Subject: Portable inverter generator for trailer owners

Our dealers sell to people who camp in travel trailers and want the same machine as standby at home. We need an enclosed, petrol-driven portable inverter generator. We plan on 50,000 a year.

It must give 120 V, 60 Hz, at least 3,300 W continuously, and 4,500 W while an air conditioner starts. We need one NEMA TT-30R (43 mm face), one NEMA 5-20R duplex (faces 38.9 mm apart) and USB charging. Unused outlets need protection from dust and splashes. Two sets must be able to feed one load together.

It travels in a trailer locker, so it may be at most 720 mm long, 520 wide and 560 high when stowed, and 55 kg dry. It should carry at least 11 litres of petrol. One person moves it over yards and 20 mm door sills. Two people lift it into a truck with the tank full; each lifting point must take 400 N.

It works outdoors up to 40 °C, often on wet ground, and must start after months in store. Owners must be able to check and fill the oil without tools. Petrol spilt in filling must stay off hot and live parts. The set must stop itself on low oil or on a build-up of carbon monoxide.

We assemble and test in our own plant, with pressing, welding, machining and painting. Established suppliers cover plastics, rubber, castings, forgings, tube, extrusions, engines, windings and electronics.

The designer's answer:

## What the trailer and the lifters ask

The set is planned at 47 kg dry. With 12.6 L of petrol (9.3 kg) and oil it weighs about 57 kg, or 560 N. Two lifters share that, so 400 N a side leaves room for a jerk.

At a 20 mm sill, a wheel of 69 mm radius needs a pull of √(69² − 49²) / 49 = 0.99 times its load. With all the weight on the wheels that is about 550 N.

I rate the output at 3,700 W (30.8 A), above the 3,300 W asked. Taking 85 % from shaft to socket, this needs 4.4 kW. A 224 cc engine of 4.8 kW covers it by a tenth when cool; at 40 °C that is still to be tested.

## Choices that shape the machine

| Question | Chosen | Rejected, and why |
|---|---|---|
| What carries the load? | Steel frame inside a plastic shell | Load-bearing shell: an M8 bolt at 12 kN puts 60 MPa under its 18 mm flange, and polypropylene yields near 30 |
| Where is the petrol? | On top, feeding by gravity | Flat tank in the floor: 11 L would fit, but needs a pump that works only once the engine turns |
| How does it start? | Rope | Battery starter: the battery may be flat after months in store |
| How is it pulled? | Handle sliding 400 mm under the floor | Fixed handle of that reach: 638 + 400 = 1,038 mm, against 720 |
| Which magnets? | Neodymium | Ferrite has about a third of the flux: some 110 V peak, too little for a 210 V link |

## A steel frame in a plastic coat

Two 2 mm rails lie on the base tray. Four 3 mm uprights stand on them and carry two 2.5 mm crossmembers, whose ears hold the carry bars. A bar is 28 x 1.5 mm tube, 295 mm long. At 400 N in its middle it sees 400 x 295 / 4 / 786 mm³ = 38 MPa. The uprights are the weaker link. Steel sleeves pass the structural bolts' squeeze through the plastic.

Engine and alternator, 24 kg, stand on a cradle and four rubber buffers of 35 N/mm. They sag 235 / 140 = 1.7 mm and bounce at about 12 Hz. The lowest firing rate is 23 Hz, at 2,800 rpm. Buffers twice as stiff would bounce at 17 Hz, too near firing to isolate.

## From crankshaft to sine wave

A steel cup with twenty magnets turns round a fixed 153.4 mm stator, with an air gap of 0.8 mm. The cup serves as flywheel too. A taper, key and nut hold its hub. An 8 mm spring pin drives the cup from the hub: an estimated firing peak of 144 N m at 26 mm radius is 5.5 kN, against 21 kN in single shear.

A 120 V sine peaks at 170 V, so a controlled rectifier holds the link at 210 V. The stator gives 225 V open at 3,600 rpm. If the rectifier stays on at 4,300 rpm, the peak is 225 x 1.41 x 4,300 / 3,600 = 380 V. The 600 V transistors bear that; the link's capacitors must be 450 V parts, as 400 V leaves only 5 % for magnet spread and cold. They, the output filter and the controller aren't in the model yet. Since the inverter sets the frequency, the engine can slow down at light load.

## Cold air first, hot air last

The inverter stands behind the front grille, with its 22 mm fins in the incoming air. A fan on the rotor draws air over them and blows it toward the engine. A second fan sends it round the muffler and out at the rear. Twelve 19 mm holes through rotor and fan draw air through the stator's coils.

## Petrol from the top down

The tank's floor is 110 mm above the carburettor's inlet. A rubber tray round the filler falls 1.2 degrees to the right, away from the panel in front and the muffler behind. Weep holes drain most bays of the base. A 1.5 mm nylon cord ties the fuel cap to the neck, because a lost cap would leave the tank open to spill and catch fire. Its loop turns in the groove under the neck's thread, so the cap unscrews freely and then hangs on some 180 mm of cord. The fuel valve hangs on the frame, so the front housing comes off without opening a fuel joint.

## Wheels, feet and the hidden handle

The set stands on two rubber feet and two 138 mm wheels. An 82 x 28 mm oval tube slides in a 90 x 36 mm one on acetal glides. A sprung 8 mm bolt locks it at both ends; pushing the button 4 mm lifts the bolt by a ramp.

The outer tube's lower rear edge is √(36² + 49²) = 61 mm from the axle, inside the tyre's 69 mm. It therefore clears the floor by 8 mm at any tilt.

## Materials and processes at 50,000 a year

| Pieces | Material | Process, and what it asks |
|---|---|---|
| Base | PP-GF30 | Injection moulding: 3 mm walls, 1 degree of draft |
| Sides, front, top, doors | PP | Injection moulding: slots along the pull |
| Rear panel, wheels, fan, shroud, grip, saddles | PA6-GF30 | Injection moulding: thin ribs, cored bosses |
| Glide, lock housing | Acetal | Injection moulding |
| Tyres, feet; spill tray | Natural rubber; NBR | Tyres vulcanised on the wheels, the others compression moulded |
| Rails, uprights, crossmembers, cradle, brackets | Galvanised DX51D | Progressive dies: inside bend radius of one thickness |
| Tank shells, rotor cup | DC01 | Deep drawing: large radii, a tank flange for the seam weld |
| Control plate | DC01, 1.2 mm | Blanked and pierced together, powder coated |
| Pull tubes | 6063-T6 | Extruded, sawn, drilled |
| Carry bars; axle | S235 tube; C45 bar | Sawn from stock |
| Rotor hub | Sintered steel | Keyway pressed in, taper bored after |
| Inverter case | A380 | Die cast with drafted fins, then tapped |

## What we buy

We buy the engine with muffler and spark arrestor, recoil starter, stator, magnets, buffers, fuel valve, carbon canister, carbon monoxide module, receptacles, breakers (31, 30 and 20 A), display, the fuel cap's cord and fasteners. They bring their own cut-outs and bolt patterns. Flexible covers close the receptacles. A bought rubber ramp for door sills comes loose in the box: 500 mm wide, 120 long and 20 high. The model lacks it so far.

## Building from the floor up

1. Build the tank, engine with alternator, potted inverter, pull handle and control panel as units.
2. Fit sleeves, rails, axle and wheels to the base, then the inverter and small units.
3. Lower in the engine on its cradle.
4. Add uprights, feet and crossmembers.
5. Bolt down tank and fuel valve, and connect the hoses while the frame is open.
6. Add top with bars, sides and spill tray. Tie the cap's cord round the neck and screw the cap on.
7. Add front, panel, knob, rear panel and pull handle; close the service cover and oil door.

## Check against the brief

| Target | Verdict |
|---|---|
| 720 x 520 x 560 mm | Met: 638 x 464 x 506, over stowed handle, starter grip and cap |
| 55 kg dry | Met as drawn: 47 kg, which leaves 8 kg for the stronger engine and the board's missing parts |
| 3,300 W, 120 V, 60 Hz | To be tested; rated 3,700 W |
| 4,500 W for motor starting | Missed: the engine holds 4.8 x 0.85 = 4.1 kW; the flywheel adds the rest for an estimated quarter of a second. It needs an engine that still gives 4,500 / 0.85 = 5.3 kW at 40 °C, or more if tests show less than 85 %; room, weight, cooling and the stator's load must then be worked out again |
| Outlets and their protection | Outlets met: TT-30R with a 43 mm face, 5-20R duplex with faces 38.9 mm apart, and twin USB. Each has a cover, whose hold against dust and splashes is to be tested |
| Two sets together | To be tested: sockets are fitted, but load sharing needs controller firmware outside this design |
| 11 L | Met: about 1,038 cm² x 12.2 cm, less corner radii, is 12.6 L |
| 400 N a lifting point | To be tested: at 450 N the uprights reach an estimated 165 MPa, against a yield near 200, which DX51D doesn't guarantee: the steel order must set it |
| One person, yards and 20 mm sills | To be tested, on sills with the ramp from the box: at 1 in 6 it cuts the pull to about 560 / 6 = 93 N plus rolling drag. Without it the pull is up to 550 N from a standstill at the sill, too much for many users, who will need a run-up |
| Work at 40 °C, on wet ground | To be tested: transistor junctions estimated at 119 °C. The base stands 43 mm up, but whether the duplex needs a ground-fault interrupter, which isn't drawn, must be settled before release |
| Start after storage | To be tested; no battery needed |
| Oil without tools | Met: the door unlatches by finger and bares 102 x 123 mm, with the dipstick's 30 mm knob 80 mm behind |
| Spilt petrol | To be tested |
| Low oil and carbon monoxide | To be tested with the firmware |
| 50,000 a year | Processes suit it; not costed |

These weak spots stay open, the grip until it has passed a pull test. A kerb can take a 770 N pull, which would leave two gussets in the grip almost no margin: an estimated 108 MPa against 110. It has four, each 2.1 mm thick, which at best halve that to 54 MPa. The test must prove the margin usual for glass-filled nylon, or the grip may snap and the user fall. Only 25 mm is free under the front carry bar, snug for a thick glove: the bar must rise if gloved hands don't fit. There is no sound lining, and noise is unmeasured; the buyer has yet to name a limit. The tank is bare steel inside, with screens to catch rust; months in store call for a lining. The oil door has no tether and can be lost, so it needs one. Some mouldings still have sharp inside corners and upright shut-offs to settle with the toolmaker.

Open points that hold up its release:

- The grip's pull test, for safety.
- The stronger engine, which the model that follows doesn't have yet, as the brief's 4,500 W hangs on it.
- The inverter board's missing parts.
- Whether the duplex needs a ground-fault interrupter.

design.py (build123d, millimetres) builds the pieces and their assembly, and ends with product, the parts list, where each made piece names the folder of its shop programs. Its other words: bodies: what moves as one, the first standing still; joins: how the copies of a body hold; joints: a tree, each at 0 in the pose drawn; after: joints that move first; holds_by: the pair that keeps a setting, or hand, or load; stops: copies that meet at the end of a range; couples: gears, screws, belts and cables; followers: pushed along until they touch; springs: their two ends; cables: drawn only; order: each copy with the way it comes from, and how far; show: about six seconds of the product at work; comes_out: pulls right out; in_place: wound, tied or threaded where it sits; limbs: a latch, tab or flap that bends as part of its piece; yearly: how many are made in a year; spec: the ratings, loads, sizes and flows of such a product; turn: leaves its place by turning; lead: screwed in along its way; aside: pushed off its place meanwhile. Part 1 of 4:

FILE: design.py
"""Portable inverter generator, 3700 W, 120 V. The control panel faces -y; the starter is on +x."""
from functools import cache
from math import atan2, cos, degrees, hypot, radians, sin, sqrt, tan

from build123d import *


CUT, COMMON = Mode.SUBTRACT, Mode.INTERSECT
UP, DOWN = (Align.CENTER, Align.CENTER, Align.MIN), (Align.CENTER, Align.CENTER, Align.MAX)
BOTH = (1, -1)

# Shell. Outlines are corners (u, v, radius), anticlockwise.
WALL, SEAM, DRAFT = 3, 0.4, tan(radians(1))
FLOOR_Z, EAVE_Z, BROW_Z, ARCH_Z = 43, 414, 388, 143
FLANK_X, FLANK_Z, FLANK_R, SILL_X, RIM_X = 226, 130, 1750, 218, 178
ROOF = [(302, EAVE_Z, 5), (243, 492, 35), (84, 495, 6), (62, 482, 6), (-273, 475, 28), (-289, EAVE_Z, 3)]
ARCH = [(118, FLOOR_Z, 4), (186, ARCH_Z, 22)]
SIDE = [*ROOF, (-222, 356, 26), (-288, 97, 22), (-256, FLOOR_Z, 10), *ARCH, (305, ARCH_Z, 10), (305, 205, 12), (268, 215, 16), (238, 360, 16)]
FLANK = [(250, 388, 4), (196, 452, 20), (92, 458, 6), (64, 450, 6), (-204, 403, 6), (-217, 387, 4), (-197, 357, 30), (-238, 116, 8),
         (-224, 92, 4), (134, 92, 4), (178, 157, 26), (252, 157, 4), (252, 196, 4), (243, 209, 10), (220, 361, 18)]
SHOULDER, CROWN = (176, 0.053), (199, 0.097)  # planes of those two outlines: x at the roof, and its gain a mm further down
ROOF_Z, BEVEL = 495, (8, 7)  # the bevel round a side: in and out
TOP_SEAM = [(138, -330), (138, -197), (161, -172), (161, 128), (136, 160), (136, 330)]
SCOOP = [(-142, 502, 0), (-84, 442, 8), (34, 453, 20), (94, 502, 0)]
SCOOP_WALL = [(0, 0), (6, 5), (14, 23), (30, 34)]  # height and spread: a bevel runs round its rim
SILL = [(-300, 0, 0), (340, 0, 0), (340, 132, 0), (170, 132, 200), (-30, 124, 200), (-130, 103, 60), (-300, 98, 0)]
CREASE_TIP, CREASE_END = (-100, 324), (256, 379)
VENT_Z, VENT_PITCH, VENT_H, VENT_END = 102, 22, 8, {1: -121, -1: -198}
POCKET, POCKET_X = [(-228, 187, 10), (-115, 187, 10), (-115, 311, 12), (-181, 355, 9)], 186
POCKET_RIVETS, RIVET_GRIP = [(-186, 215), (-178, 250), (-169, 300)], 4.1
DOOR = [(31, 92, 7), (128, 92, 7), (143, 122, 7), (143, 225, 7), (31, 225, 7)]
LATCH_Y, LATCH_W, DOOR_TABS = 87, 20, (50, 76)
HATCH = [(-150, 305, 14), (-182, 215, 14), (-135, 105, 12), (120, 105, 12), (160, 170, 10), (235, 170, 12), (205, 345, 14)]
HATCH_LEDGE = 24
# End mouldings as rows: height, reach of the face, half width, corner bevel.
FRONT = [(FLOOR_Z, 275, 196, 20), (96, 304, 197, 20), (135, 298, 194, 17), (170, 288, 189, 12), (230, 288, 186, 9), (366, 288, 186, 9), (378, 298, 182, 9), (EAVE_Z, 289, 181, 9)]
REAR = [(62, 304, 196, 10), (150, 319, 196, 10), (210, 319, 192, 10), (230, 315, 186, 10), (358, 287, 186, 10), (389, 289, 182, 8), (EAVE_Z, 301, 181, 8)]
END_BACK = 215
PANEL_Y, PANEL_T, BOX_Y = -273, 1.2, -211
PANEL = [(-147, 342, 5), (-147, 188, 8), (-110, 149, 8), (110, 149, 8), (147, 188, 8), (147, 342, 5)]
PANEL_SCREWS = [(-132, 332), (0, 332), (132, 332), (-138, 191), (0, 159), (138, 191)]
GRILLE_Y, GRILLE_W, GRILLE_Z, SLAT_PITCH, GRILLE_BAY = -278, 112, 122, 12.3, 56
BASE_X, BASE_Y, WELL_X = 193.5, (-262, 296), 163
DRAIN, DRAIN_D, WEEP_D, SLEEVE_D = (90, 82), 30, 6, 12
WEEPS = [(s * x, y) for s in BOTH for x, y in ((62, -140), (62, -70), (62, -8), (62, 55), (62, 145), (80, 235), (176, -30))]
BARS, BAR_D, BAR_X, EAR_T = [(-245, 436), (234, 462)], 28, 147.5, 2.5
GRIP_WELLS, WELL_EDGE = [(88, -185, -330, 397), (96, 186, 330, 418)], 5  # half width, back wall, open end, floor; radius of the rim
FILLER, BASIN_Z, TRAY_T = (-31, -36), 459.5, 2.5
# Clip nuts: the leaf's thickness, and the reach from screw to the edge that it is pushed on.
LEAF, REACH, SCREW_HOLE = 0.6, 9, 7
ROPE, EYELET_D, EYELET_L, EYELET_T = (-152, 262), 12, 10, 0.7
TAILPIPE, HOT_BOX, HOT_Y, FOAM_T = (-50, 170), [(-106, 116, 12), (106, 116, 12), (106, 312, 12), (-106, 312, 12)], (175, 274), 12  # the muffler's cover

# Control panel: places are (x, z).
KNOB, KNOB_TURN, VALVE_EARS, LOOM = (103, 295), 48, 36, (-60, 290)
ECO, RESET, USB, EARTH, DISPLAY = (-101, 313), (-62, 313), (39, 304), (-19, 183), (61, 188)
BREAKERS, PARALLEL = [(-27, 313), (10, 264), (33, 264)], [(11, 235), (36, 235)]
LAMPS, CO_LAMPS = [(61 + 12 * k, 235.5) for k in range(3)], [(115, 240), (127, 240)]
RV, RV_D = (-93, 251), 43  # NEMA TT-30R
DUPLEX, DUPLEX_PITCH, DUPLEX_D, DUPLEX_FLATS = (-29, 246), 38.9, 33.5, 28.5  # NEMA 5-20R
ECO_CUT, USB_CUT, DISPLAY_CUT, RESET_D, BREAKER_D, PARALLEL_D, LAMP_D, CO_D = (19.2, 13), (16, 15), (70, 40), 19, 11, 12, 7, 5
# Dust covers, hinged at the top: width, height, depth, corner, width of the hinge, length of the pull tab.
COVERS = {"RV": (66, 64, 9, 9, 32, 11), "duplex": (46, 84, 9, 7, 20, 11), "USB": (21, 23, 5, 2.5, 8, 6)}
STUD_D, STUD_OUT = 3, 4
EYES = {kind: (0, -COVERS[kind][1] / 2 - 5) for kind in ("RV", "duplex")}  # a pull tab closes over its receptacle's lower screw
RV_SCREWS, DUPLEX_SCREWS = [EYES["RV"], (-19, 19), (19, 19)], [EYES["duplex"], (0, 0)]
SOCKET_SCREWS = [(x + u, z + v) for (x, z), screws in ((RV, RV_SCREWS), (DUPLEX, DUPLEX_SCREWS)) for u, v in screws]

# Running gear
AXLE, AXLE_D, WHEEL_X, WHEEL_W, RIM_R, SPOKES, TREADS = (238, 69), 12, 172, 40, 50.5, 5, 26
AXLE_BORE, RIVET_HOLE, ROPE_BORE, KNOT_D, KNOT_X = AXLE_D + 0.2, 4.1, 5, 9.6, 26
FEET, FOOT_SEAT, FOOT_SLEEVE = [(s * 166, -196) for s in BOTH], 33, 12
TUBE_Z, TUBE_W, TUBE_H, TUBE_WALL, TUBE_GAP, INNER_WALL, GLIDE_PLAY = 38, 90, 36, 2, 2, 1.6, 0.3
OUTER_Y, INNER_Y, PULL, TRACK, TRACK_Z = (-246, 274), (-269, 260), 400, 6, 8
SADDLE_Y, SADDLE_X, GRIP_RIVETS = (-215, 185), 68, [(s * 20, -256) for s in BOTH]
# The pull handle's lock. Heights are from the tubes' axis.
INNER_W, INNER_H = TUBE_W - 2 * (TUBE_WALL + TUBE_GAP), TUBE_H - 2 * (TUBE_WALL + TUBE_GAP)
GLIDE_Y, GLIDE_L, GLIDE_STOP, TAP_D, TAP_HEAD, TAP_CORE = OUTER_Y[0] + 11, 22, OUTER_Y[0] + 40, 4.8, 9.1, 3.9
STOP_Y, LOCK_Y, LOCK_D, LOCK_HEAD, LOCK_TIP, LOCK_ROOF = GLIDE_STOP + PULL + TAP_HEAD / 2, 240, 8, (14, 7), -19, 4.2
ROD_W, ROD_T, ROD_Z, FORK_W, RAMP, RAMP_RISE, RAMP_LIFT, PUSH = 17, 2, INNER_WALL - INNER_H / 2, LOCK_D + 0.6, 45, 6, 0.7, 4
LOCK_SEAT, RAMP_Y = ROD_Z + ROD_T + RAMP_LIFT, LOCK_Y - sqrt(LOCK_HEAD[0] ** 2 - FORK_W**2) / 2 + RAMP_LIFT / tan(radians(RAMP))  # at rest the bolt still presses on the ramp
SPRING_D, SPRING_WIRE, SPRING_COILS, SPRING_FREE, SPRING_Z = 10, 0.8, 3, 16.5, LOCK_SEAT + 2
BUTTON, BUTTON_Y, BUTTON_Z = (70, 18), -280, -3

# Steel frame and tank
SOLE_Z, DECK_Z, POST_T, POST_STEP = FLOOR_Z + WALL, 385, 3, 32
RAIL_X, RAIL_Y, RAIL_W, RAIL_T = 135, (-216, 256), 50, 2
POST_Z, REAR_POSTS = SOLE_Z + RAIL_T, [(s * 134, 185) for s in BOTH]  # the uprights stand on the rails
POST_H = DECK_Z - EAR_T - POST_Z
POSTS = [Location((*FEET[0], POST_Z)), Location((*FEET[1], POST_Z), (0, 0, 180)), *[Location((*q, POST_Z), (0, 0, -90)) for q in REAR_POSTS]]
POST_TOPS = [(post * Pos(-POST_STEP, 0, POST_H + EAR_T)).position for post in POSTS]
TANK, TANK_T, TANK_LIP, TANK_DEEP = [(-160, -160, 45), (160, -160, 45), (160, 180, 45), (-160, 180, 45)], 1, (12, 26), {1: 62, -1: 60}
TANK_BOLTS, SPIGOT, TANK_PORTS, PORT_D = [(s * 100, y) for y in (-175, 195) for s in BOTH], (120, -30), [(s * 60, 110) for s in BOTH], 20
NECK_D, NECK_BORE, NECK_Z, NECK_LEAD, NECK_THREAD, CAP_Z = 60, 50, (446, 501.4), 6, (482, 496), 474
OUTLET_D, OUTLET_BOSS, OUTLET_HOLE = 10, 8, 13

# Engine and alternator. Their own z runs forward along the crankshaft from the engine's face.
CRANK = Plane((35, 7, 175), (1, 0, 0), (0, -1, 0))
MOUNTS, ENGINE_BOLTS = [(s * 134, y) for s in BOTH for y in (-22, 150)], [(x, y) for x in (-61, 101) for y in (44, 120)]
CRADLE_X, CRADLE_Y, ARM_X, ARM_Y, CRADLE_Z, CRADLE_T, CRADLE_LIP = 108, (20, 144), (114, 151), (-40, 168), POST_Z + 20, 3, 18
SHAFT_D, TAPER, KEY, HUB_Z, HUB_D, HUB_FLANGE, HUB_SPIGOT, FAN_BOLTS = 25, 1 / 5, 6, (22, 50, 58, 61), 40, 70, 30, 52
DRIVE_PIN, PIN_D, PIN_L, PIN_WALL, PIN_TOP = (-FAN_BOLTS / 2, 0), 8, 12, 1.5, HUB_Z[3] + 2  # it drives the rotor's cup, and sets its timing hole to the key
VENTS, VENT_D, TRIGGER_Z, TRIGGER_D = (100, 12, 15), 19, 46, 6  # ring, count and start of the air holes in rotor and fan; the ignition's timing hole
STATOR_Z, STATOR_BOLTS, SLOTS, AIR_GAP, MAGNET_T = (10, 42), 70, 30, 0.8, 2.5
ROTOR_D, ROTOR_T, ROTOR_Z, FAN_T, CUP_D, CUP_T, CUP_H, FAN_SLEEVE = 160, 3, 9, 3, 76, 1.5, 40, 10
STATOR_D = ROTOR_D - 2 * (MAGNET_T + AIR_GAP)
SHROUD_R, SHROUD_H, SHROUD_BOLTS, RECOIL_BOLTS, RECOIL_Z, REEL_R, BANK, WIRE_WAY, SCROLL = 101, 93, 226, 168, 103, 60, 155, 60, (134, 58)
# Inverter: its own z runs rearward from the finned face.
INVERTER = Plane((0, -182, 157), (-1, 0, 0), (0, 1, 0))
CASE_W, CASE_H, CASE_DEEP, FIN_H, FIN_PITCH, CASE_LUGS, LUG_T = 260, 166, 45, 22, 12, [(s * 88, -95) for s in BOTH], 6
BOARD_X, BOARD_H, BOARD_T, BOARD_Z, RESIN_Z = (-92, 124), 152, 1.6, 11, 30
BOARD_HOLES = [(x, y) for x in (-84, 108) for y in (-69, 69)] + [(12, 2), (0, -69)]
# The bridge's four transistors lie under the board, screwed to the case through a pad; their legs are bent up.
LEGS, SWITCH_ROWS, LEG_PITCH, LEG_REACH, SWITCH_T, PAD_T, ACCESS_D = {"A": -72, "B": 96}, {"H": 14, "L": -18}, 5.45, 19, 5, 0.25, 6.4  # TO-247
SWITCH_SCREWS = [(x, y + LEG_REACH) for x in LEGS.values() for y in SWITCH_ROWS.values()]
BRIDGE, BRIDGE_SPAN, BOSS_H, STAYS, STAY_H = (-108, 0), 48, 4, [(s * 30, 68) for s in BOTH], INVERTER.origin.Y - BOX_Y - WALL
BRIDGE_SCREWS = [(BRIDGE[0], BRIDGE[1] + s * BRIDGE_SPAN / 2) for s in BOTH]
STAY_SCREWS = [(-x, INVERTER.origin.Z + y) for x, y in STAYS]  # they tie the case's top to the front housing
TERMINALS, PLUG_PITCH = {"LINK": (-85, 42), "GND": (-85, -50), "L": (0, 30), "N": (24, 30)}, 2.5
PANEL_PLUG, THROTTLE_PLUG, AUX_PLUG, GATE_PADS = (67, -71), (49, -71), (-50, -71), [(-72 + 7 * k, -72) for k in range(3)]
ANGLE_Y, ANGLE_T, ANGLE_W, ANGLE_H, ANGLE_L, ANGLE_HOLE = INVERTER.origin.Y + LUG_T, 2, 26, 25, 32, 20
ANGLE_FEET = [(x, ANGLE_Y + ANGLE_HOLE) for x, _ in CASE_LUGS]
# Units on bosses of the base: lugs, width, height, and the count, pitch and diameter of their ports or pins.
CANISTER = [(170, -160), (170, -74)], 36, 92, 2, 14, 6
CO_UNIT = [(-170, -160), (-170, -110)], 28, 36, 8, 3.5, 2
REGULATOR = [(-85, -120), (-85, -70)], 44, 24, 4, 6, 2
UNIT_LUGS, LUG_Z = CANISTER[0] + CO_UNIT[0] + REGULATOR[0], SOLE_Z + 18


def at(origin, normal, x_dir):
    return Plane(origin, x_dir, normal)


def side_on(x):
    return Plane.YZ.offset(x)


def face_on(y):
    return Plane.XZ.offset(-y)


def level(z):
    return Plane.XY.offset(z)


def oblong(u0, u1, v0, v1, r=0):
    return [(u0, v0, r), (u1, v0, r), (u1, v1, r), (u0, v1, r)]


def inset(corners, d):
    """The outline moved in by d."""
    moved = []
    for p, q, n in zip(corners[-1:] + corners, corners, corners[1:] + corners[:1]):
        a, b = (Vector(e[0] - s[0], e[1] - s[1]).normalized() for s, e in ((p, q), (q, n)))
        k, turn = d / (1 + a.dot(b)), 1 if a.cross(b).Z > 0 else -1
        moved.append((q[0] - k * (a.Y + b.Y), q[1] + k * (a.X + b.X), q[2] and max(q[2] - turn * d, 0.8)))
    return moved


def outline(corners, place):
    """A face with rounded corners; place turns (u, v) into a point."""
    points = [Vector(place(u, v)) for u, v, _ in corners]
    face = Face(Wire.make_polygon(points))
    for point, (_, _, r) in zip(points, corners):
        if r:
            face = face.fillet_2d(r, [face.vertices().sort_by_distance(point)[0]])
    return face


def stack(plane, corners, *steps):
    """The outline lofted through steps of (height over the plane, inset)."""
    return Solid.make_loft([outline(inset(corners, d), lambda u, v: plane.from_local_coords((u, v, h))).outer_wire() for h, d in steps], ruled=True)


def prism(plane, corners, low, high, d=0):
    return stack(plane, corners, (low, d), (high, d))


def recess(plane, corners, height, slope, t=0):
    """What a recess takes away: its floor is the outline, its walls open by slope. t grows it by a wall."""
    grow = t * (hypot(1, slope) - slope)
    return stack(plane, corners, (-t, -grow), (height, -grow - (height + t) * slope))


def peg(plane, d, low, high, slope=0):
    """A round pin along the plane's normal, d across at low."""
    r, base = d / 2, plane.offset(low)
    return Solid.make_cone(r, r + slope * (high - low), high - low, base) if slope else Solid.make_cylinder(r, high - low, base)


def brick(x0, x1, y0, y1, z0, z1):
    return Solid.make_box(abs(x1 - x0), abs(y1 - y0), abs(z1 - z0), Plane((min(x0, x1), min(y0, y1), min(z0, z1))))


def twin(shape):
    return [shape, shape.mirror(Plane.YZ)]


def flank_x(z):
    return FLANK_X - FLANK_R + sqrt(FLANK_R**2 - (z - FLANK_Z) ** 2)


def lean(z):
    return (z - FLOOR_Z) * DRAFT


# Screw seats: z points out along the screw, x to the edge that takes the clip nut.
def top_seats(s):
    return [at((s * x, y, z), (0, 0, 1), (-s, 0, 0)) for x, y, z in [(125, -187, 467), (140, 117, 484), (148, -36, 470)][: 2 if s > 0 else 3]]


def face_seats(s):
    return [at((s * x, y, z), (0, -1, 0), (-s, 0, 0)) for x, y, z in ((150, -287, 397), (168, -296, 110))]


def wing_seats(s, end):
    spots = {-1: ((250, 346), (266, 246)), 1: ((263, 330), (279, 255))}[end]
    return [at((s * (186 - (y - END_BACK) * DRAFT), end * y, z), (s, end * DRAFT, 0), (-s * DRAFT, end, 0)) for y, z in spots]


def sill_seats(s):
    spots = [(-215, 76), (-56, 76), (104, 76), (261, 165)]
    return [at((s * (BASE_X + lean(z) + WALL + LEAF), y, z), (s, 0, -DRAFT), (s * DRAFT, 0, 1)) for y, z in spots]


def hatch_seats():
    line, seats = inset(HATCH, HATCH_LEDGE - REACH), []
    for edge, f in ((6, 0.08), (6, 0.5), (6, 0.92), (1, 0.25), (5, 0.15)):
        (y0, z0, _), (y1, z1, _) = line[edge], line[(edge + 1) % len(line)]
        y, z = y0 + f * (y1 - y0), z0 + f * (z1 - z0)
        out = Vector(FLANK_X - FLANK_R - flank_x(z), 0, z - FLANK_Z).normalized()
        seats.append(at((-flank_x(z), y, z), out, Vector(0, y1 - y0, z1 - z0).cross(out)))
    return seats


TAIL_SEATS = [at((s * 130, BASE_Y[1] + lean(100) + WALL + LEAF, 100), (0, 1, -DRAFT), (0, DRAFT, 1)) for s in BOTH]
FLOOR_SEATS = [at((s * 64, -272, DECK_Z + WALL), (0, 0, 1), (1, 0, 0)) for s in BOTH]
BAR_SEATS = [at((BAR_X + EAR_T + WALL, y, z), (1, 0, 0), (0, 1, 0)) for y, z in BARS]
SADDLE_SCREWS = [(s * SADDLE_X, y) for y in SADDLE_Y for s in BOTH]


def wells(seats, d, t, height=45):
    return [peg(seat, d + 2 * t, -t, height, 2 * DRAFT) for seat in seats]


def bores(seats, d=SCREW_HOLE, deep=8):
    return [peg(seat, d, -deep, 1) for seat in seats]


def tab(seat, length, half=9):
    """The lug that a clip nut grips, thickening toward its root."""
    top, grow = -WALL - LEAF, max(length - 10, 1) * DRAFT * 0.6
    section = [(REACH, top, 0), (-10, top, 0), (-length, top + grow, 0), (-length, top - WALL - grow, 0), (-10, top - WALL, 0), (REACH, top - WALL, 0)]
    return seat.location * (prism(Plane.XZ, section, -20, 20) & prism(Plane.XY, [(REACH, -half, 2), (REACH, half, 2), (-length, half + 2 * grow, 0), (-length, -half - 2 * grow, 0)], -20, 0))


@cache
def basin(t):
    """The hollow round the filler and its gutter, which falls to the right."""
    floor, slope = Plane(Location((*FILLER, BASIN_Z), (0, 1.2, 0))), 0.75
    return peg(floor, 142 + t, -t, 34, slope) + recess(floor, [(0, -58, 0), (260, -62, 0), (260, 62, 0), (0, 58, 0)], 34, slope, t)


@cache
def flank(t):
    """The bowed outer face of a side, stepped in along the sill; t lies under it."""
    with BuildPart() as p:
        with BuildSketch(Plane.XZ):
            with Locations((FLANK_X - FLANK_R, FLANK_Z)):
                Circle(FLANK_R - t, align=None)
            Polygon((100, 30), (260, 30), (260, 510), (100, 510), align=None, mode=COMMON)
        extrude(amount=325, both=True)
        add(recess(side_on(SILL_X), SILL, 10, 3, t), mode=CUT)
    return p.part


@cache
def side_form(t):
    """The outer body of a side, with what both sides share; t lies under it."""
    def ring(corners, d, plane, dx):
        return outline(inset(corners, d), lambda y, z: (plane[0] + dx + plane[1] * (ROOF_Z - z), y, z))
    with BuildPart() as p:
        loft([ring(SIDE, t - 0.4, SHOULDER, -72), ring(SIDE, t + 0.7, SHOULDER, -0.4 * t), ring(SIDE, BEVEL[0] + 0.6 * t, SHOULDER, BEVEL[1] - 0.9 * t),
              ring(FLANK, 0.4 * t, CROWN, 2 - t)], ruled=True)
        add(flank(t), mode=COMMON)
        scoop = Plane((166, 0, 481), (0, 1, 0), (cos(radians(24)), 0, sin(radians(24))))
        add(stack(scoop, [(y, z - 481, r) for y, z, r in SCOOP], *[(h - t, -out - t / 2) for h, out in SCOOP_WALL]), mode=CUT)
        (y0, z0), (y1, z1) = CREASE_TIP, CREASE_END
        vees = [Wire.make_polygon([(flank_x(z) - deep - t, y, z), (flank_x(z + up) + 3 - t, y, z + up), (flank_x(z - down) + 3 - t, y, z - down)])
                for y, z, deep, up, down in ((y0, z0, -0.5, 5, 9), (y1, z1, 7, 14, 25))]
        add(Solid.make_loft(vees, ruled=True), mode=CUT)  # crease
        add(wells(BAR_SEATS, 21, t, 60) + wells(sill_seats(1), 19, t), mode=CUT)
    return p.part


def rebate(corners, deep, t):
    return prism(side_on(0), corners, 190, 240, -t) - flank(deep + t)


def base_plan(t):
    return stack(level(FLOOR_Z), oblong(-BASE_X, BASE_X, *BASE_Y, 16), (t, t), (134, t - (134 - t) * DRAFT))


def top_plan(d):
    return [(x, y, 0) for x, y in TOP_SEAM] + [(-x, y, 0) for x, y in TOP_SEAM[::-1]] if not d else inset(top_plan(0), d)

def side_shell(s, hollows, windows):
    """A side, built on the right. hollows(t): its own recesses; windows: its own openings."""
    def right(seats):
        return [at((s * q.origin.X, q.origin.Y, q.origin.Z), (s * q.z_dir.X, q.z_dir.Y, q.z_dir.Z), (s * q.x_dir.X, q.x_dir.Y, q.x_dir.Z)) for q in seats]
    tops, (ear, cheek), wings = right(top_seats(s)), face_seats(1), wing_seats(1, -1) + wing_seats(1, 1)
    with BuildPart() as p:
        add(side_form(0) - hollows(0))
        add(side_form(WALL) - hollows(WALL), mode=CUT)
        add([brick(0, RIM_X, -330, 330, 0, EAVE_Z + SEAM), prism(Plane.XY, top_plan(0), 400, 510), base_plan(-SEAM)], mode=CUT)
        for k in range(4):
            z = VENT_Z + k * VENT_PITCH
            slot = [(-247 + 5.5 * k, z - VENT_H / 2, 1.5), (VENT_END[s], z - VENT_H / 2, 1.5), (VENT_END[s], z + VENT_H / 2, 1.5), (-245 + 5.5 * k, z + VENT_H / 2, 1.5)]
            add(recess(side_on(208), slot, 25, 2 * DRAFT), mode=CUT)
        add(windows, mode=CUT)
        add([tab(seat, 75) & side_form(WALL / 2) for seat in tops])
        add([tab(seat, 30) - side_form(WALL / 2) for seat in wings])
        add([tab(ear, 12, 7.5), brick(141, 162, -283.4, -280.4, 404, EAVE_Z + 3)])
        add((brick(141, 195, -283.4, -280.4, 404, EAVE_Z + 3) + brick(141, 195, -287, -280.4, EAVE_Z + 1, EAVE_Z + 4)) & side_form(0))
        add([tab(cheek, 13) & end_form(FRONT, WALL + 0.2), brick(RIM_X, RIM_X + WALL, -290, -279, 101, 119) - side_form(WALL / 2)])
        add(bores(tops + wings + [ear, cheek] + sill_seats(1)) + bores(BAR_SEATS, SLEEVE_D + 0.4), mode=CUT)
    return p.part


def finger_dish(t):
    return recess(side_on(217), oblong(LATCH_Y - 11.5, LATCH_Y + 11.5, 214, 238, 10), 12, 0.3, t)


def make_right_side():
    def hollows(t):
        return [basin(t), recess(side_on(POCKET_X - 2), inset(POCKET, 11), 46, 0.25, t), rebate(DOOR, WALL + 0.2, t), finger_dish(t)]
    windows = [prism(side_on(0), DOOR, 200, 240, 5), brick(200, 240, LATCH_Y - 11, LATCH_Y + 11, 212, 225),
               *[brick(200, 240, y - 8, y + 8, 92, 100) for y in DOOR_TABS],
               *[peg(at((POCKET_X, y, z), (1, 0, 0), (0, 1, 0)), d, -8, 1) for y, z, d in [(*ROPE, 16)] + [(*q, RIVET_HOLE) for q in POCKET_RIVETS]],
               *[peg(at((POCKET_X, *q), (1, 0, 0), (0, 1, 0)), 9, -8, -RIVET_GRIP) for q in POCKET_RIVETS]]
    return side_shell(1, hollows, windows)


def make_left_side():
    holes = [peg(side_on(0).shift_origin((0, q.origin.Y, q.origin.Z)), 8, 195, 240) for q in hatch_seats()]
    return side_shell(-1, lambda t: [rebate(HATCH, WALL + LEAF, t)], [prism(side_on(0), HATCH, 195, 240, HATCH_LEDGE), *holes]).mirror(Plane.YZ)


def skin(corners):
    """The piece of a side's face that lies within an outline."""
    return (prism(side_on(0), corners, 190, 240, SEAM) & flank(0)) - flank(WALL)


def make_service_cover():
    with BuildPart() as p:
        add(skin(HATCH))
        for z in (190, 230, 270):
            add((stack(side_on(0), oblong(-120, 140, z - 0.6, z + 0.6), (205, 0), (230, -0.45)) & flank(1.5)) - flank(9))  # ribs
        add([peg(side_on(0).shift_origin((0, q.origin.Y, q.origin.Z)), 7.5, 195, 240) for q in hatch_seats()], mode=CUT)
    return p.part.mirror(Plane.YZ)


def make_oil_door():
    top, foot, x = DOOR[3][1] - SEAM, DOOR[0][1] + SEAM, flank_x(DOOR[3][1])
    latch = [(x - 1, top - 11), (x - 22, top - 10), (x - 22, top - 0.8), (x - 15, top - 0.4), (x - 10.2, top + 1.2), (x - 9.5, top + 1.2), (x - 9.5, top), (x + 2, top - 0.3),
             (x + 2, top - 2.1), (x - 20, top - 2.8), (x - 20, top - 8), (x - 1, top - 9)]
    hook = [(SILL_X - 1, foot), (SILL_X - 1, foot + 2.5), (SILL_X - 9, foot + 2.2), (SILL_X - 9, foot - 3), (SILL_X - 6.5, foot - 3), (SILL_X - 6.5, foot - 0.3)]
    with BuildPart() as p:
        add(skin(DOOR))
        add(brick(200, 240, LATCH_Y - 11, LATCH_Y + 11, top - 9, 230), mode=CUT)
        for section, y, width in [(latch, LATCH_Y, LATCH_W)] + [(hook, y, 14) for y in DOOR_TABS]:
            with BuildSketch(face_on(y)):
                Polygon(*section, align=None)
            extrude(amount=width / 2, both=True)
    return p.part


def make_starter_pocket():
    floor = side_on(POCKET_X)
    with BuildPart() as p:
        add((prism(side_on(0), POCKET, 200, 240, -4) & flank(-2.2)) - flank(0))  # flange
        add(recess(floor, inset(POCKET, 12.8), 46, 0.25, 2) & flank(-1))
        add(recess(floor, inset(POCKET, 12.8), 48, 0.25), mode=CUT)
        with Locations(floor.location * Pos(*ROPE)):
            Cone(7.4, 7.6, EYELET_L, align=DOWN)  # seat of the rope's eyelet
            Cone(EYELET_D / 2, EYELET_D / 2 + 0.12, EYELET_L, align=DOWN, mode=CUT)
        with Locations(*[floor.location * Pos(*q) for q in POCKET_RIVETS]):
            Cylinder(RIVET_HOLE / 2, 6, mode=CUT)
    return p.part


def end_form(rows, t):
    """The body of an end moulding, facing -y and open above and below."""
    def plan(z, y, x, c):
        edge = x - (y - c - END_BACK) * DRAFT
        half = [(edge - c, -y, 0), (edge, c - y, 0), (x + 20 * DRAFT, 20 - END_BACK + 2 * t, 0)]
        return outline(inset(half + [(-u, v, r) for u, v, r in half[::-1]], t), lambda u, v: (u, v, z))
    with BuildPart() as p:
        loft([plan(*row) for row in rows], ruled=True)
    return p.part


def end_trim():
    """What the sides and their seams take from an end moulding."""
    return twin(prism(side_on(0), SIDE, RIM_X - 9, 240, -SEAM))


def make_front():
    panel, grille, seats = face_on(PANEL_Y), face_on(GRILLE_Y), face_seats(1) + face_seats(-1)
    box = [(-128, 178, 6), (-116, 166, 6), (104, 166, 6), (134, 222, 6), (134, 323, 6), (-128, 323, 6)]  # behind the plate

    def form(t):
        apron = Solid.make_loft([outline([(-156, -320, 0), (156, -320, 0), (144 + t / 2, y + t, 0), (-144 - t / 2, y + t, 0)], lambda u, v: (u, v, z)).outer_wire()
                                 for z, y in ((36, -269), (96, -300), (176, -288.5 + t / 6))], ruled=True)
        return end_form(FRONT, t) - [apron, recess(panel, inset(PANEL, -1), 34, 0.42, t), recess(grille, oblong(-GRILLE_W, GRILLE_W, 0, GRILLE_Z, 10), 30, 0.45, t),
                                     recess(face_on(BOX_Y), inset(box, 2.1), BOX_Y - PANEL_Y + 4, 2 * DRAFT, t), *wells(seats, 14, t, 20)]
    with BuildPart() as p:
        add(form(0))
        add(form(WALL), mode=CUT)
        add(end_trim() + twin(brick(150, 230, -END_BACK - 5, -150, 0, 500)) + [brick(-138 - SEAM, 138 + SEAM, -310, -270, BROW_Z - SEAM, 430)], mode=CUT)
        hood = [(-87.5, FLOOR_Z + 1, 0), (87.5, FLOOR_Z + 1, 0), (87.5, 71.5, 16), (-87.5, 71.5, 16)]
        add(stack(grille, hood, (-2, 0), (GRILLE_Y - BASE_Y[0] + 2, 0.25)))  # keeps fingers out
        add(recess(face_on(-260), oblong(-85, 85, 0, 69, 14), 40, 2 * DRAFT), mode=CUT)  # the pull handle stows here
        with BuildSketch(face_on(GRILLE_Y + 6)):
            for k in range(6):
                with Locations((0, GRILLE_Z - 7 - k * SLAT_PITCH)):
                    if k < 4:
                        with GridLocations(GRILLE_BAY, 0, 4, 1):
                            RectangleRounded(GRILLE_BAY - 4, 7, 1.5)
                    else:
                        with GridLocations(199, 0, 2, 1):
                            RectangleRounded(20, 7, 1.5)
        extrude(amount=6.5, mode=CUT)
        spots = [panel.shift_origin((x, PANEL_Y, z)) for x, z in PANEL_SCREWS]
        add([peg(q, 9.4, -13, -1, DRAFT) for q in spots])
        add(bores(spots, 3.8, 14) + bores(seats + wing_seats(1, -1) + wing_seats(-1, -1), deep=4), mode=CUT)
        with Locations(face_on(BOX_Y)):
            with Locations(KNOB):
                Cylinder(7, 8, mode=CUT)
            with Locations(LOOM):
                Cylinder(12.5, 8, mode=CUT)
            with Locations(*STAY_SCREWS):
                Cylinder(SCREW_HOLE / 2, 8, mode=CUT)
    return p.part


def make_rear():
    def form(t):
        return end_form(REAR, t).rotate(Axis.Z, 180) - wells(TAIL_SEATS, 14, t, 20)
    with BuildPart() as p:
        add(form(0))
        add(form(WALL), mode=CUT)
        arch = [(WELL_X - 8, 80, 0), (WELL_X - 6, 80, 0), (WELL_X - 6, ARCH_Z + 2, 0), (BASE_X, ARCH_Z + 2, 0), (BASE_X, ARCH_Z + 4, 0), (WELL_X - 8, ARCH_Z + 4, 0)]
        add([rib & form(WALL / 2) for rib in twin(stack(face_on(320), arch, (0, -0.1), (19, 0.25)))])  # shuts off the wheel arches
        reach = 320 - HOT_Y[1] - FOAM_T * 2 / 3
        add((stack(face_on(320), HOT_BOX, (0, -1.35), (reach, -0.9)) - stack(face_on(320), HOT_BOX, (0, 1.35), (reach, 0.9))) & form(WALL / 2))  # presses a third into the exhaust seal
        add(end_trim() + [brick(-230, 230, 150, END_BACK + 5, 0, 500)] + twin(stack(face_on(330), oblong(WELL_X - 3, 240, 0, ARCH_Z), (0, 0), (120, -2))), mode=CUT)
        with BuildSketch(face_on(330)):
            with Locations((0, 214)):
                with GridLocations(50, 11, 4, 17):
                    Rectangle(45, 6)  # exhaust grille
            with Locations(TAILPIPE):
                Rectangle(100, 55, mode=CUT)
                Circle(26)
        extrude(amount=55, mode=CUT)
        add(bores(TAIL_SEATS + wing_seats(1, 1) + wing_seats(-1, 1), deep=4), mode=CUT)
    return p.part


@cache
def deck(t):
    (y0, z0, _), (y1, z1, _) = ROOF[-2:]
    profile = [(330, 378, 0), *ROOF[1:-1], (y1 + (y1 - y0) * (z1 - 370) / (z0 - z1), 370, 0)]
    return prism(side_on(0), profile, -175, 175, t) - basin(t)


def make_top_cover():
    seats = top_seats(1) + top_seats(-1) + FLOOR_SEATS

    def form(t):
        with BuildPart() as f:
            add(deck(t))
            for w, y, end, z in GRIP_WELLS:
                well = recess(level(z), oblong(-w + 4, w - 4, *sorted((y + 4 * (1 if y > 0 else -1), end))), 105, 3 * DRAFT, t)
                add(well.fillet(14 + t, well.edges().group_by(Axis.Z)[1]), mode=CUT)
                fillet(f.edges(Select.NEW), WELL_EDGE - t)
            add(wells(seats, 13.6, t, 14), mode=CUT)
        return f.part
    with BuildPart() as p:
        add(form(0))
        add(form(WALL), mode=CUT)
        add(prism(Plane.XY, top_plan(SEAM), 380, 510), mode=COMMON)
        add([brick(-200, 200, -330, -289, 360, BROW_Z), brick(-200, 200, 250, 340, 360, EAVE_Z + SEAM)], mode=CUT)
        add(bores(seats, deep=4) + [peg(level(440).shift_origin((*FILLER, 440)), 70, 0, 30)], mode=CUT)
        add([peg(seat, BAR_D + 1, -270, -40) for seat in BAR_SEATS], mode=CUT)
    return p.part


def make_spill_tray():
    def plan(d):
        with BuildSketch(level(440)) as s:
            with Locations(FILLER):
                Circle(96 - d)
                Rectangle(170 - FILLER[0] + d, 168 - 2 * d, align=(Align.MIN, Align.CENTER))
        return extrude(s.sketch, 50, mode=Mode.PRIVATE)
    with BuildPart() as p:
        add(plan(0) & deck(-TRAY_T - 1.5))
        add(plan(4) - deck(-TRAY_T), mode=CUT)  # leaves a bead along the rim
        add([deck(0), peg(upright_at(*FILLER), 0.97 * NECK_D, 440, 490)], mode=CUT)  # stretched over the neck
    return p.part


def make_base():
    def form(t):
        arch = [(ARCH[0][0] - 17, FLOOR_Z - 25, 0), (330, FLOOR_Z - 25, 0), (330, ARCH_Z, 0), ARCH[1]]
        well = prism(side_on(0), arch, 100, 240, -t) & prism(face_on(0), [(WELL_X - t, 0, 0), (240, 0, 0), (240, 200, 0), (WELL_X - t + 200 * DRAFT, 200, 0)], -340, 0)
        tunnel = prism(face_on(0), [(-72, 23, 0), (72, 23, 0), (39, TUBE_Z + TUBE_H / 2, 6), (-39, TUBE_Z + TUBE_H / 2, 6)], -330, 330, -t)
        return base_plan(t) - [*twin(well), tunnel]
    with BuildPart() as p:
        add(form(0))
        add(form(WALL), mode=CUT)
        add(prism(side_on(0), [(-280, 64, 0), (-250, 64, 0), (-232, 85, 0), (120, 85, 0), (181, 174, 0), (310, 174, 0), (310, 200, 0), (-280, 200, 0)], -230, 230), mode=CUT)
        add(prism(face_on(0), [(-152, 109, 0), (152, 109, 0), (158, 200, 0), (-158, 200, 0)], -310, -280), mode=CUT)
        for y in (-95, -45, 30, 120):
            add(twin(stack(level(SOLE_Z), oblong(52, RAIL_X - RAIL_W / 2 - 3, y - 1.1, y + 1.1), (-1, 0), (8, 0.15))))  # ribs
        for rows, half, crest, top in (((-253, -230.5), 195, 110, 96), ((172, 198), 107, 70, 82)):  # bridges that take the pull handle's load
            shape = prism(face_on(0), [(-half, 44, 0), (half, 44, 0), (half, 58, 0), (crest, top, 0), (-crest, top, 0), (-half, 58, 0)], -330, 330) & form(WALL / 2)
            add([stack(level(SOLE_Z), oblong(-half, half, y - 1.3, y + 1.3), (-2, 0), (top - SOLE_Z, 0.55)) & shape for y in rows])
        bosses = [level(SOLE_Z).shift_origin((x, y, SOLE_Z)) for x, y in SADDLE_SCREWS + UNIT_LUGS]
        add([peg(q, 10.4, -1, LUG_Z - SOLE_Z, -DRAFT) for q in bosses])
        add([peg(q, 3.9, -4, 20) for q in bosses], mode=CUT)
        with BuildSketch(level(FLOOR_Z)):
            with Locations(*MOUNTS, *REAR_POSTS, *FEET, *ANGLE_FEET):
                Circle(SLEEVE_D / 2 + 0.2)  # steel sleeves take the bolts' squeeze
            with Locations((0, GLIDE_Y)):
                Circle(TAP_HEAD / 2 + 0.2)  # a screw's head keys the outer tube here
            with Locations(DRAIN):
                Circle(DRAIN_D / 2)
            with Locations(*WEEPS):
                Circle(WEEP_D / 2)
        extrude(amount=20, mode=CUT)
        add(bores(sill_seats(1) + sill_seats(-1) + TAIL_SEATS) + [peg(at((0, *AXLE), (1, 0, 0), (0, 1, 0)), AXLE_D + 1, -180, 180)], mode=CUT)
    return p.part


# Control panel. Each piece stands on the plate's face, z outward.
def cover_stud(kind):
    return 0, COVERS[kind][1] / 2 + STUD_OUT


CAP_PLACES, CAP_STUD = [Pos(*q) * Rot(0, 0, -32) for q in PARALLEL], (-14.5, 0)
COVER_PLACES = {"RV": Pos(*RV), "duplex": Pos(*DUPLEX), "USB": Pos(*USB) * Rot(0, 0, 90)}
PLATE_HOLES = [(q, 5.5) for q in PANEL_SCREWS] + [(q, BREAKER_D + 0.3) for q in BREAKERS] + [(q, PARALLEL_D + 0.2) for q in PARALLEL] + [(q, LAMP_D + 0.2) for q in LAMPS] \
    + [(q, CO_D + 0.2) for q in CO_LAMPS] + [(q, 4.5) for q in SOCKET_SCREWS] + [(RV, RV_D + 0.6), (RESET, RESET_D + 0.2), (KNOB, 15), (EARTH, 6.6)] \
    + [(tuple((place * Pos(*cover_stud(kind))).position)[:2], STUD_D) for kind, place in COVER_PLACES.items()] \
    + [(tuple((place * Pos(*CAP_STUD)).position)[:2], STUD_D) for place in CAP_PLACES]
PLATE_WINDOWS, WINDOW_R, DUPLEX_PLAY = [(ECO, ECO_CUT), (USB, USB_CUT), (DISPLAY, DISPLAY_CUT)], 0.6, 0.3


def duplex_faces(play):
    with BuildSketch() as s:
        with GridLocations(0, DUPLEX_PITCH, 1, 2):
            Circle(DUPLEX_D / 2 + play)
            Rectangle(40, DUPLEX_FLATS + 2 * play, mode=COMMON)
    return s.sketch


def make_control_plate():
    with BuildPart() as p:
        with BuildSketch():
            add(outline(PANEL, Vector))
            for place, d in PLATE_HOLES:
                with Locations(place):
                    Circle(d / 2, mode=CUT)
            for place, size in PLATE_WINDOWS:
                with Locations(place):
                    RectangleRounded(*size, WINDOW_R, mode=CUT)
            with Locations(DUPLEX):
                add(duplex_faces(DUPLEX_PLAY), mode=CUT)
        extrude(amount=-PANEL_T)
    return p.part


def stud(spot):  # barbed behind the plate
    return [peg(upright_at(*spot), STUD_D, -PANEL_T, 0), peg(upright_at(*spot), STUD_D - 0.8, -PANEL_T - 2, -PANEL_T, 0.4)]


def make_dust_cover(kind):
    w, h, deep, c, hinge, pull = COVERS[kind]
    x, y, t, splay = w / 2, h / 2, 1.4, 0.75 if deep > 6 else 0.15
    rim = [(-x + c, -y, 2), (x - c, -y, 2), (x, c - y, 2), (x, y - c, 2), (x - c, y, 2), (c - x, y, 2), (-x, y - c, 2), (-x, c - y, 2)] if deep > 6 else oblong(-x, x, -y, y, c)
    with BuildPart() as p:
        with BuildSketch():
            with Locations((0, y + 3)):
                RectangleRounded(hinge, 9, 1)
            with Locations((0, -y)):
                Ellipse(min(0.25 * w + 1, 16), pull)
            if kind in EYES:
                with Locations(EYES[kind]):
                    Circle(4.2, mode=CUT)
        extrude(amount=t)
        add(stack(Plane.XY, rim, (0, 0), (deep, splay * deep)))
        add(stack(Plane.XY, rim, (0, 1.2 * t), (deep - t, 1.2 * t + splay * (deep - t))), mode=CUT)
        if kind == "duplex":
            with BuildSketch(level(deep)):
                Rectangle(w - 2 * splay * deep, 7)
                Ellipse(9, 6.5)
            extrude(amount=0.8)  # band across the waist
        add(stud(cover_stud(kind)))
    return p.part


def make_socket_cap():
    with BuildPart() as p:
        Cone(9.6, 9.3, 5, align=UP)
        fillet(p.faces().sort_by(Axis.Z)[-1].edges(), 0.8)
        add(stack(Plane.XY, oblong(-1.6, 1.6, -8.4, 8.4, 1), (4, 0), (8, 0.4)))  # finger ridge
        add([prism(Plane.XY, oblong(CAP_STUD[0] - 2.2, -8, -2.2, 2.2, 2), 0, 1.5), *stud(CAP_STUD)])  # tether
        Cylinder(7.2, 3, align=UP, mode=CUT)  # 4 % under the socket's rim
    return p.part


def make_lamp_bezel():
    with BuildPart() as p:
        add(stack(Plane.XY, oblong(-20.5, 20.5, -7.5, 7.5, 1), (0, 0), (1.5, 0.1)))
        with Locations(*[(x - LAMPS[1][0], 0) for x, _ in LAMPS]):
            Cylinder(LAMP_D / 2 + 0.8, 4, mode=CUT)
    return p.part


def make_selector_knob():
    blade = [(0, -26, 1.5), (7.5, 0, 14), (0, 26, 1.5), (-7.5, 0, 14)]
    with BuildPart() as p:
        with Locations((0, 0, 0.6)):
            Cylinder(23, 2.4, align=UP)
        add([stack(Plane.XY, blade, (2, -0.4), (13, 0.6)), peg(Plane.XY, 14.6, 2, 15, -2 * DRAFT)])
        add(stack(Plane.XY, blade, (0, 2.1), (11, 2.6)), mode=CUT)
        add(peg(Plane.XY, 12.6, -8, 12, DRAFT))
        with BuildSketch(level(-8)):  # the valve's spindle, 8 with a flat
            Circle(4.2)
            with Locations((0, 3.2)):
                Rectangle(10, 4, align=(Align.CENTER, Align.MIN), mode=CUT)
        extrude(amount=16, taper=0.6, mode=CUT)
        add([peg(Plane.XY, 4.5, 7, 12), peg(Plane.XY, 9, 11, 16, DRAFT)], mode=CUT)
    return p.part

def make_starter_grip():  # 90 Shore A
    side = [(0, -7, 0), (28, -8.5, 5), (23, -37, 4), (40, -37, 10), (51, 0, 70), (40, 37, 10), (23, 37, 4), (28, 8.5, 5), (0, 7, 0)]
    with BuildPart() as p:
        add(stack(Plane.XZ, side, (-8, 2.5), (-5, 0.3), (0, 0), (5, 0.3), (8, 2.5)))
        add(peg(side_on(0), 10, -6.5, 1))  # nose
        add([peg(side_on(0), ROPE_BORE, -7, KNOT_X), peg(side_on(0), KNOT_D, KNOT_X, 60)], mode=CUT)  # rope and knot
    return p.part


# Running gear. A wheel's own z runs outward from its inner face.
def make_wheel():
    with BuildPart() as p:
        with BuildSketch(Plane.XZ):
            Polygon((AXLE_D / 2 + 0.1, 12), (AXLE_D / 2 + 0.29, -6), (9, -6), (9.5, 20), (RIM_R - 3, 20), (RIM_R - 2.6, 0), (RIM_R + 3, 0), (RIM_R + 3, 2.5), (RIM_R, 2.5), (RIM_R - 0.35, 39), (RIM_R - 2.8, 39),
                    (RIM_R - 3.2, 23), (23.2, 23), (22.8, 39), (20.4, 39), (20.4, 32), (20.2, 23), (9.4, 23), (9.2, 30), (AXLE_D / 2 + 0.29, 30), align=None)
        revolve(axis=Axis.Z)
        with PolarLocations(0, SPOKES):
            for s in BOTH:
                add(stack(Plane.XY, sorted_ring([(21, s * 8.2), (49, s * 4.6), (49, s * 2.2), (21, s * 5.8)]), (22, 0), (38, 0.3)))  # each spoke is a pair of ribs
            add(stack(Plane.XY, oblong(8, 49, -1.1, 1.1), (21, 0), (5, 0.25)))  # rib behind it
    return p.part


def sorted_ring(points):
    centre = [sum(c) / len(points) for c in zip(*points)]
    return [(u, v, 0) for u, v in sorted(points, key=lambda q: atan2(q[1] - centre[1], q[0] - centre[0]))]


def make_tyre():
    r, half = AXLE[1], WHEEL_W / 2
    with BuildPart() as p:
        with BuildSketch():
            add(outline([(RIM_R + 3, 0, 0), (r - 0.4, 0, 6), (r, half, 0), (r - 0.4, WHEEL_W, 6), (RIM_R - 0.35, WHEEL_W, 0), (RIM_R - 0.35, 39, 0), (RIM_R, 2.5, 0), (RIM_R + 3, 2.5, 0)], Vector))
        revolve(axis=Axis.Y)
    with BuildPart() as tread:
        add(p.part.rotate(Axis.X, 90))
        for start, z in ((0, (half + 2, WHEEL_W + 1)), (180 / TREADS, (half - 2, -1))):
            with PolarLocations(0, TREADS, start):
                add(stack(Plane.XY, oblong(r - 2.2, r + 2, -1.6, 1.6), (z[0], 0), (z[1], -0.6)), mode=CUT)
    return tread.part


def make_hub_cap():
    with BuildPart() as p:
        with BuildSketch(Plane.XZ):
            with BuildLine():
                Polyline((3, 45.5), (0, 45.5), (0, 43.4), (6, 43.4), (18.2, 41.4), (18.6, 33), (20.2, 33), (20.85, 35), (20.9, 39), (23, 39), (22.9, 42))
                RadiusArc((22.9, 42), (3, 45.5), -62)
            make_face()
        revolve(axis=Axis.Z)
    return p.part


AXLE_HALF = WHEEL_X + 37


def make_axle():
    with BuildPart() as p:
        Cylinder(AXLE_D / 2, 2 * AXLE_HALF)
    return p.part


def make_foot():
    with BuildPart() as p:
        add(stack(Plane.XY, oblong(-27, 27, -39, 39, 14), (0, 7), (FLOOR_Z, 0)) & prism(side_on(0), [(-26, 0, 0), (26, 0, 0), (40, FLOOR_Z, 0), (-40, FLOOR_Z, 0)], -30, 30))
        add([peg(Plane.XY, 25, 0, FOOT_SEAT, -2 * DRAFT), peg(Plane.XY, 0.97 * SLEEVE_D, 0, FLOOR_Z)], mode=CUT)
        with Locations((0, -17), (0, 17)):
            Box(50, 2.5, 2, mode=CUT)  # tread
    return p.part


def outer_section():
    with BuildSketch() as s:
        SlotOverall(TUBE_W, TUBE_H)
        SlotOverall(TUBE_W - 2 * TUBE_WALL, TUBE_H - 2 * TUBE_WALL, mode=CUT)
    return s.sketch


def inner_section():
    t = INNER_WALL
    with BuildSketch() as s:
        SlotOverall(INNER_W, INNER_H)
        SlotOverall(INNER_W - 2 * t, INNER_H - 2 * t, mode=CUT)
        add(outline(oblong(-TRACK - t, TRACK + t, TRACK_Z - t, INNER_H / 2 - 0.5, 0.8), Vector))
        add(outline(oblong(-TRACK, TRACK, TRACK_Z, TUBE_H, 0.8), Vector), mode=CUT)  # track of the stop
    return s.sketch


def upright_at(x, y, z=0):
    return Plane((x, y, z))


def oval(w, h, y0, y1, draft=0):
    """A rod of the tubes' shape along y, w by h at y0; it narrows by draft toward y1."""
    with BuildPart() as p:
        with BuildSketch(at((0, y0, 0), (0, y1 - y0, 0), (1, 0, 0))):
            SlotOverall(w, h)
        extrude(amount=abs(y1 - y0), taper=draft)
    return p.part


LOCK_HOLES = [(0, LOCK_Y), (0, LOCK_Y - PULL)]  # stowed, drawn out


def make_outer_tube():
    with BuildPart() as p:
        with BuildSketch(face_on(OUTER_Y[1])):
            add(outer_section())
        extrude(amount=OUTER_Y[1] - OUTER_Y[0])
        add([peg(upright_at(0, GLIDE_Y), TAP_CORE, 0, TUBE_H)] + [peg(upright_at(*q), LOCK_D + 0.8, -TUBE_H, 0) for q in LOCK_HOLES], mode=CUT)
    return p.part


def make_inner_tube():
    with BuildPart() as p:
        with BuildSketch(face_on(INNER_Y[1])):
            add(inner_section())
        extrude(amount=INNER_Y[1] - INNER_Y[0])
        add([peg(upright_at(0, STOP_Y), 5, 0, TRACK_Z), peg(upright_at(0, LOCK_Y), LOCK_D + 0.4, -TUBE_H, 0)], mode=CUT)
        add([peg(upright_at(*q), RIVET_HOLE, -TUBE_H, 0) for q in GRIP_RIVETS], mode=CUT)
    return p.part


def make_front_glide():
    """A bush in the outer tube's mouth. Its rib lies in the inner tube's track, and stops the screw there."""
    y, top = OUTER_Y[0], TUBE_H / 2 - TUBE_WALL
    with BuildPart() as p:
        add([oval(TUBE_W, TUBE_H, y, y - WALL), oval(TUBE_W - 2 * TUBE_WALL, 2 * top, y, y + GLIDE_L, 0.7)])
        add(oval(INNER_W + 2 * GLIDE_PLAY, INNER_H + 2 * GLIDE_PLAY, y + GLIDE_L, y - WALL, -0.7), mode=CUT)
        add(stack(face_on(GLIDE_Y), oblong(-1.9, 1.9, TRACK_Z + 0.5, top - 0.2), (0, 0), (GLIDE_Y - GLIDE_STOP, 0.3)))
        add(peg(upright_at(0, GLIDE_Y), 9, TRACK_Z + 0.5, top - 0.5))
        add(peg(upright_at(0, GLIDE_Y), TAP_CORE, 0, top), mode=CUT)
    return p.part


def make_lock_housing():
    """It guides bolt and rod in the inner tube; two plates behind the tube glide in the outer one."""
    y0, y1, top, half = STOP_Y - 9, INNER_Y[1], TRACK_Z - INNER_WALL, ROD_W / 2 + 0.4
    high, plan = TUBE_H / 2 - TUBE_WALL - GLIDE_PLAY, oblong(-half - 2.4, half + 2.4, y0, y1 + 2)
    with BuildPart() as p:
        for y in (y1 + 1.5, y1 + 10.5):
            add(prism(side_on(0), [(y - 1.5, 0, 0), (y - 1.3, -high, 0), (y + 1.3, -high, 0), (y + 1.5, 0, 0), (y + 1.3, high, 0), (y - 1.3, high, 0)], -50, 50))
        add(brick(-38, 38, y1 + 2, y1 + 10, -1.2, 1.2))
        add(oval(TUBE_W - TUBE_H + 2 * high, 2 * high, y1, y1 + 12), mode=COMMON)
        add(stack(Plane.XY, plan, (ROD_Z + 0.2, 0), (top, 0.2)))
        add(stack(Plane.XY, oblong(-half, half, y0 - 2, y1 + 0.05), (ROD_Z, 0), (LOCK_ROOF, 0.2)), mode=CUT)
        add([peg(upright_at(0, LOCK_Y), LOCK_HEAD[0] + 5, ROD_Z + RAMP_RISE + ROD_T + 0.3, top - 1, DRAFT), peg(upright_at(0, STOP_Y), 9, -3, top - 1, DRAFT)])
        add([peg(upright_at(0, LOCK_Y), LOCK_HEAD[0] + 0.5, ROD_Z, LOCK_ROOF, -0.6 * DRAFT), peg(upright_at(0, STOP_Y), TAP_CORE, -3, top)], mode=CUT)
    return p.part


def bolt_profile():
    """Half the lock bolt: a shank under a cup that holds the spring."""
    r, head, seat, cup = LOCK_D / 2, LOCK_HEAD[0] / 2, LOCK_SEAT, SPRING_D / 2 + 0.2
    return [(0, LOCK_TIP), (r - 0.6, LOCK_TIP), (r, LOCK_TIP + 0.6), (r, seat), (head, seat), (head, seat + LOCK_HEAD[1]), (cup, seat + LOCK_HEAD[1]), (cup, SPRING_Z), (0, SPRING_Z)]


def make_lock_bolt():
    with BuildPart() as p:
        with BuildSketch(Plane.XZ):
            Polygon(*bolt_profile(), align=None)
        revolve(axis=Axis.Z)
    return p.part


ROD_Y, FORK_Y, ROD_PILOTS = (BUTTON_Y + 2, INNER_Y[1] - PUSH), LOCK_Y - 24, (-190, 130)
RAMP_FOOT = RAMP_Y - ROD_T * tan(radians(RAMP / 2))  # the ramp's ends on the rod's underside
RAMP_TOP = RAMP_FOOT - RAMP_RISE / tan(radians(RAMP))


def make_lock_spring():
    return washer(SPRING_D, SPRING_D - 2 * SPRING_WIRE, LOCK_ROOF - SPRING_Z)


def make_release_rod():
    """The button pushes it back, and its forked ramp lifts the bolt."""
    with BuildPart() as p:
        add(prism(side_on(0), bent([(ROD_Y[0], ROD_Z + RAMP_RISE), (RAMP_TOP, ROD_Z + RAMP_RISE), (RAMP_FOOT, ROD_Z), (ROD_Y[1], ROD_Z)], ROD_T), -ROD_W / 2, ROD_W / 2))
        add([prism(Plane.XY, oblong(-FORK_W / 2, FORK_W / 2, FORK_Y, ROD_Y[1] + 5, 3), -20, 0)] + [peg(upright_at(0, y), 5, -20, 0) for y in ROD_PILOTS], mode=CUT)
    return p.part


def make_release_button():
    (w, h), back, z = BUTTON, INNER_Y[0] + 2, ROD_Z + RAMP_RISE - BUTTON_Z
    with BuildPart() as p:
        add(oval(w, h, back, BUTTON_Y, 1))
        fillet(p.faces().sort_by(Axis.Y)[0].edges(), 2)
        add(brick(-w / 2 - 2.5, w / 2 + 2.5, INNER_Y[0], back, -2.5, 2.5))  # ears behind the grip's wall
        add(oval(w - 3.6, h - 3.6, back, ROD_Y[0], 1), mode=CUT)
        add(stack(face_on(ROD_Y[0]), oblong(-ROD_W / 2 - 2, ROD_W / 2 + 2, 1 - h / 2, z + ROD_T + 1.8), (0.5, 0), (-8, 0.15)))
        add(brick(-ROD_W / 2, ROD_W / 2, ROD_Y[0], back, z + 0.02, z + ROD_T - 0.02), mode=CUT)  # tight on the rod
    return p.part


GRIP_T, WAVE_Y, WAVE_Z, WAVE_R, WAVE_PITCH, LOOP, GRIP_ARM = 2.8, -313, 52.5, 30, 33, (50, -300), 57
GUSSET_Z, GUSSET_T, GUSSET_L = (24, 29.3, 34.7, 40), 2.1, 18
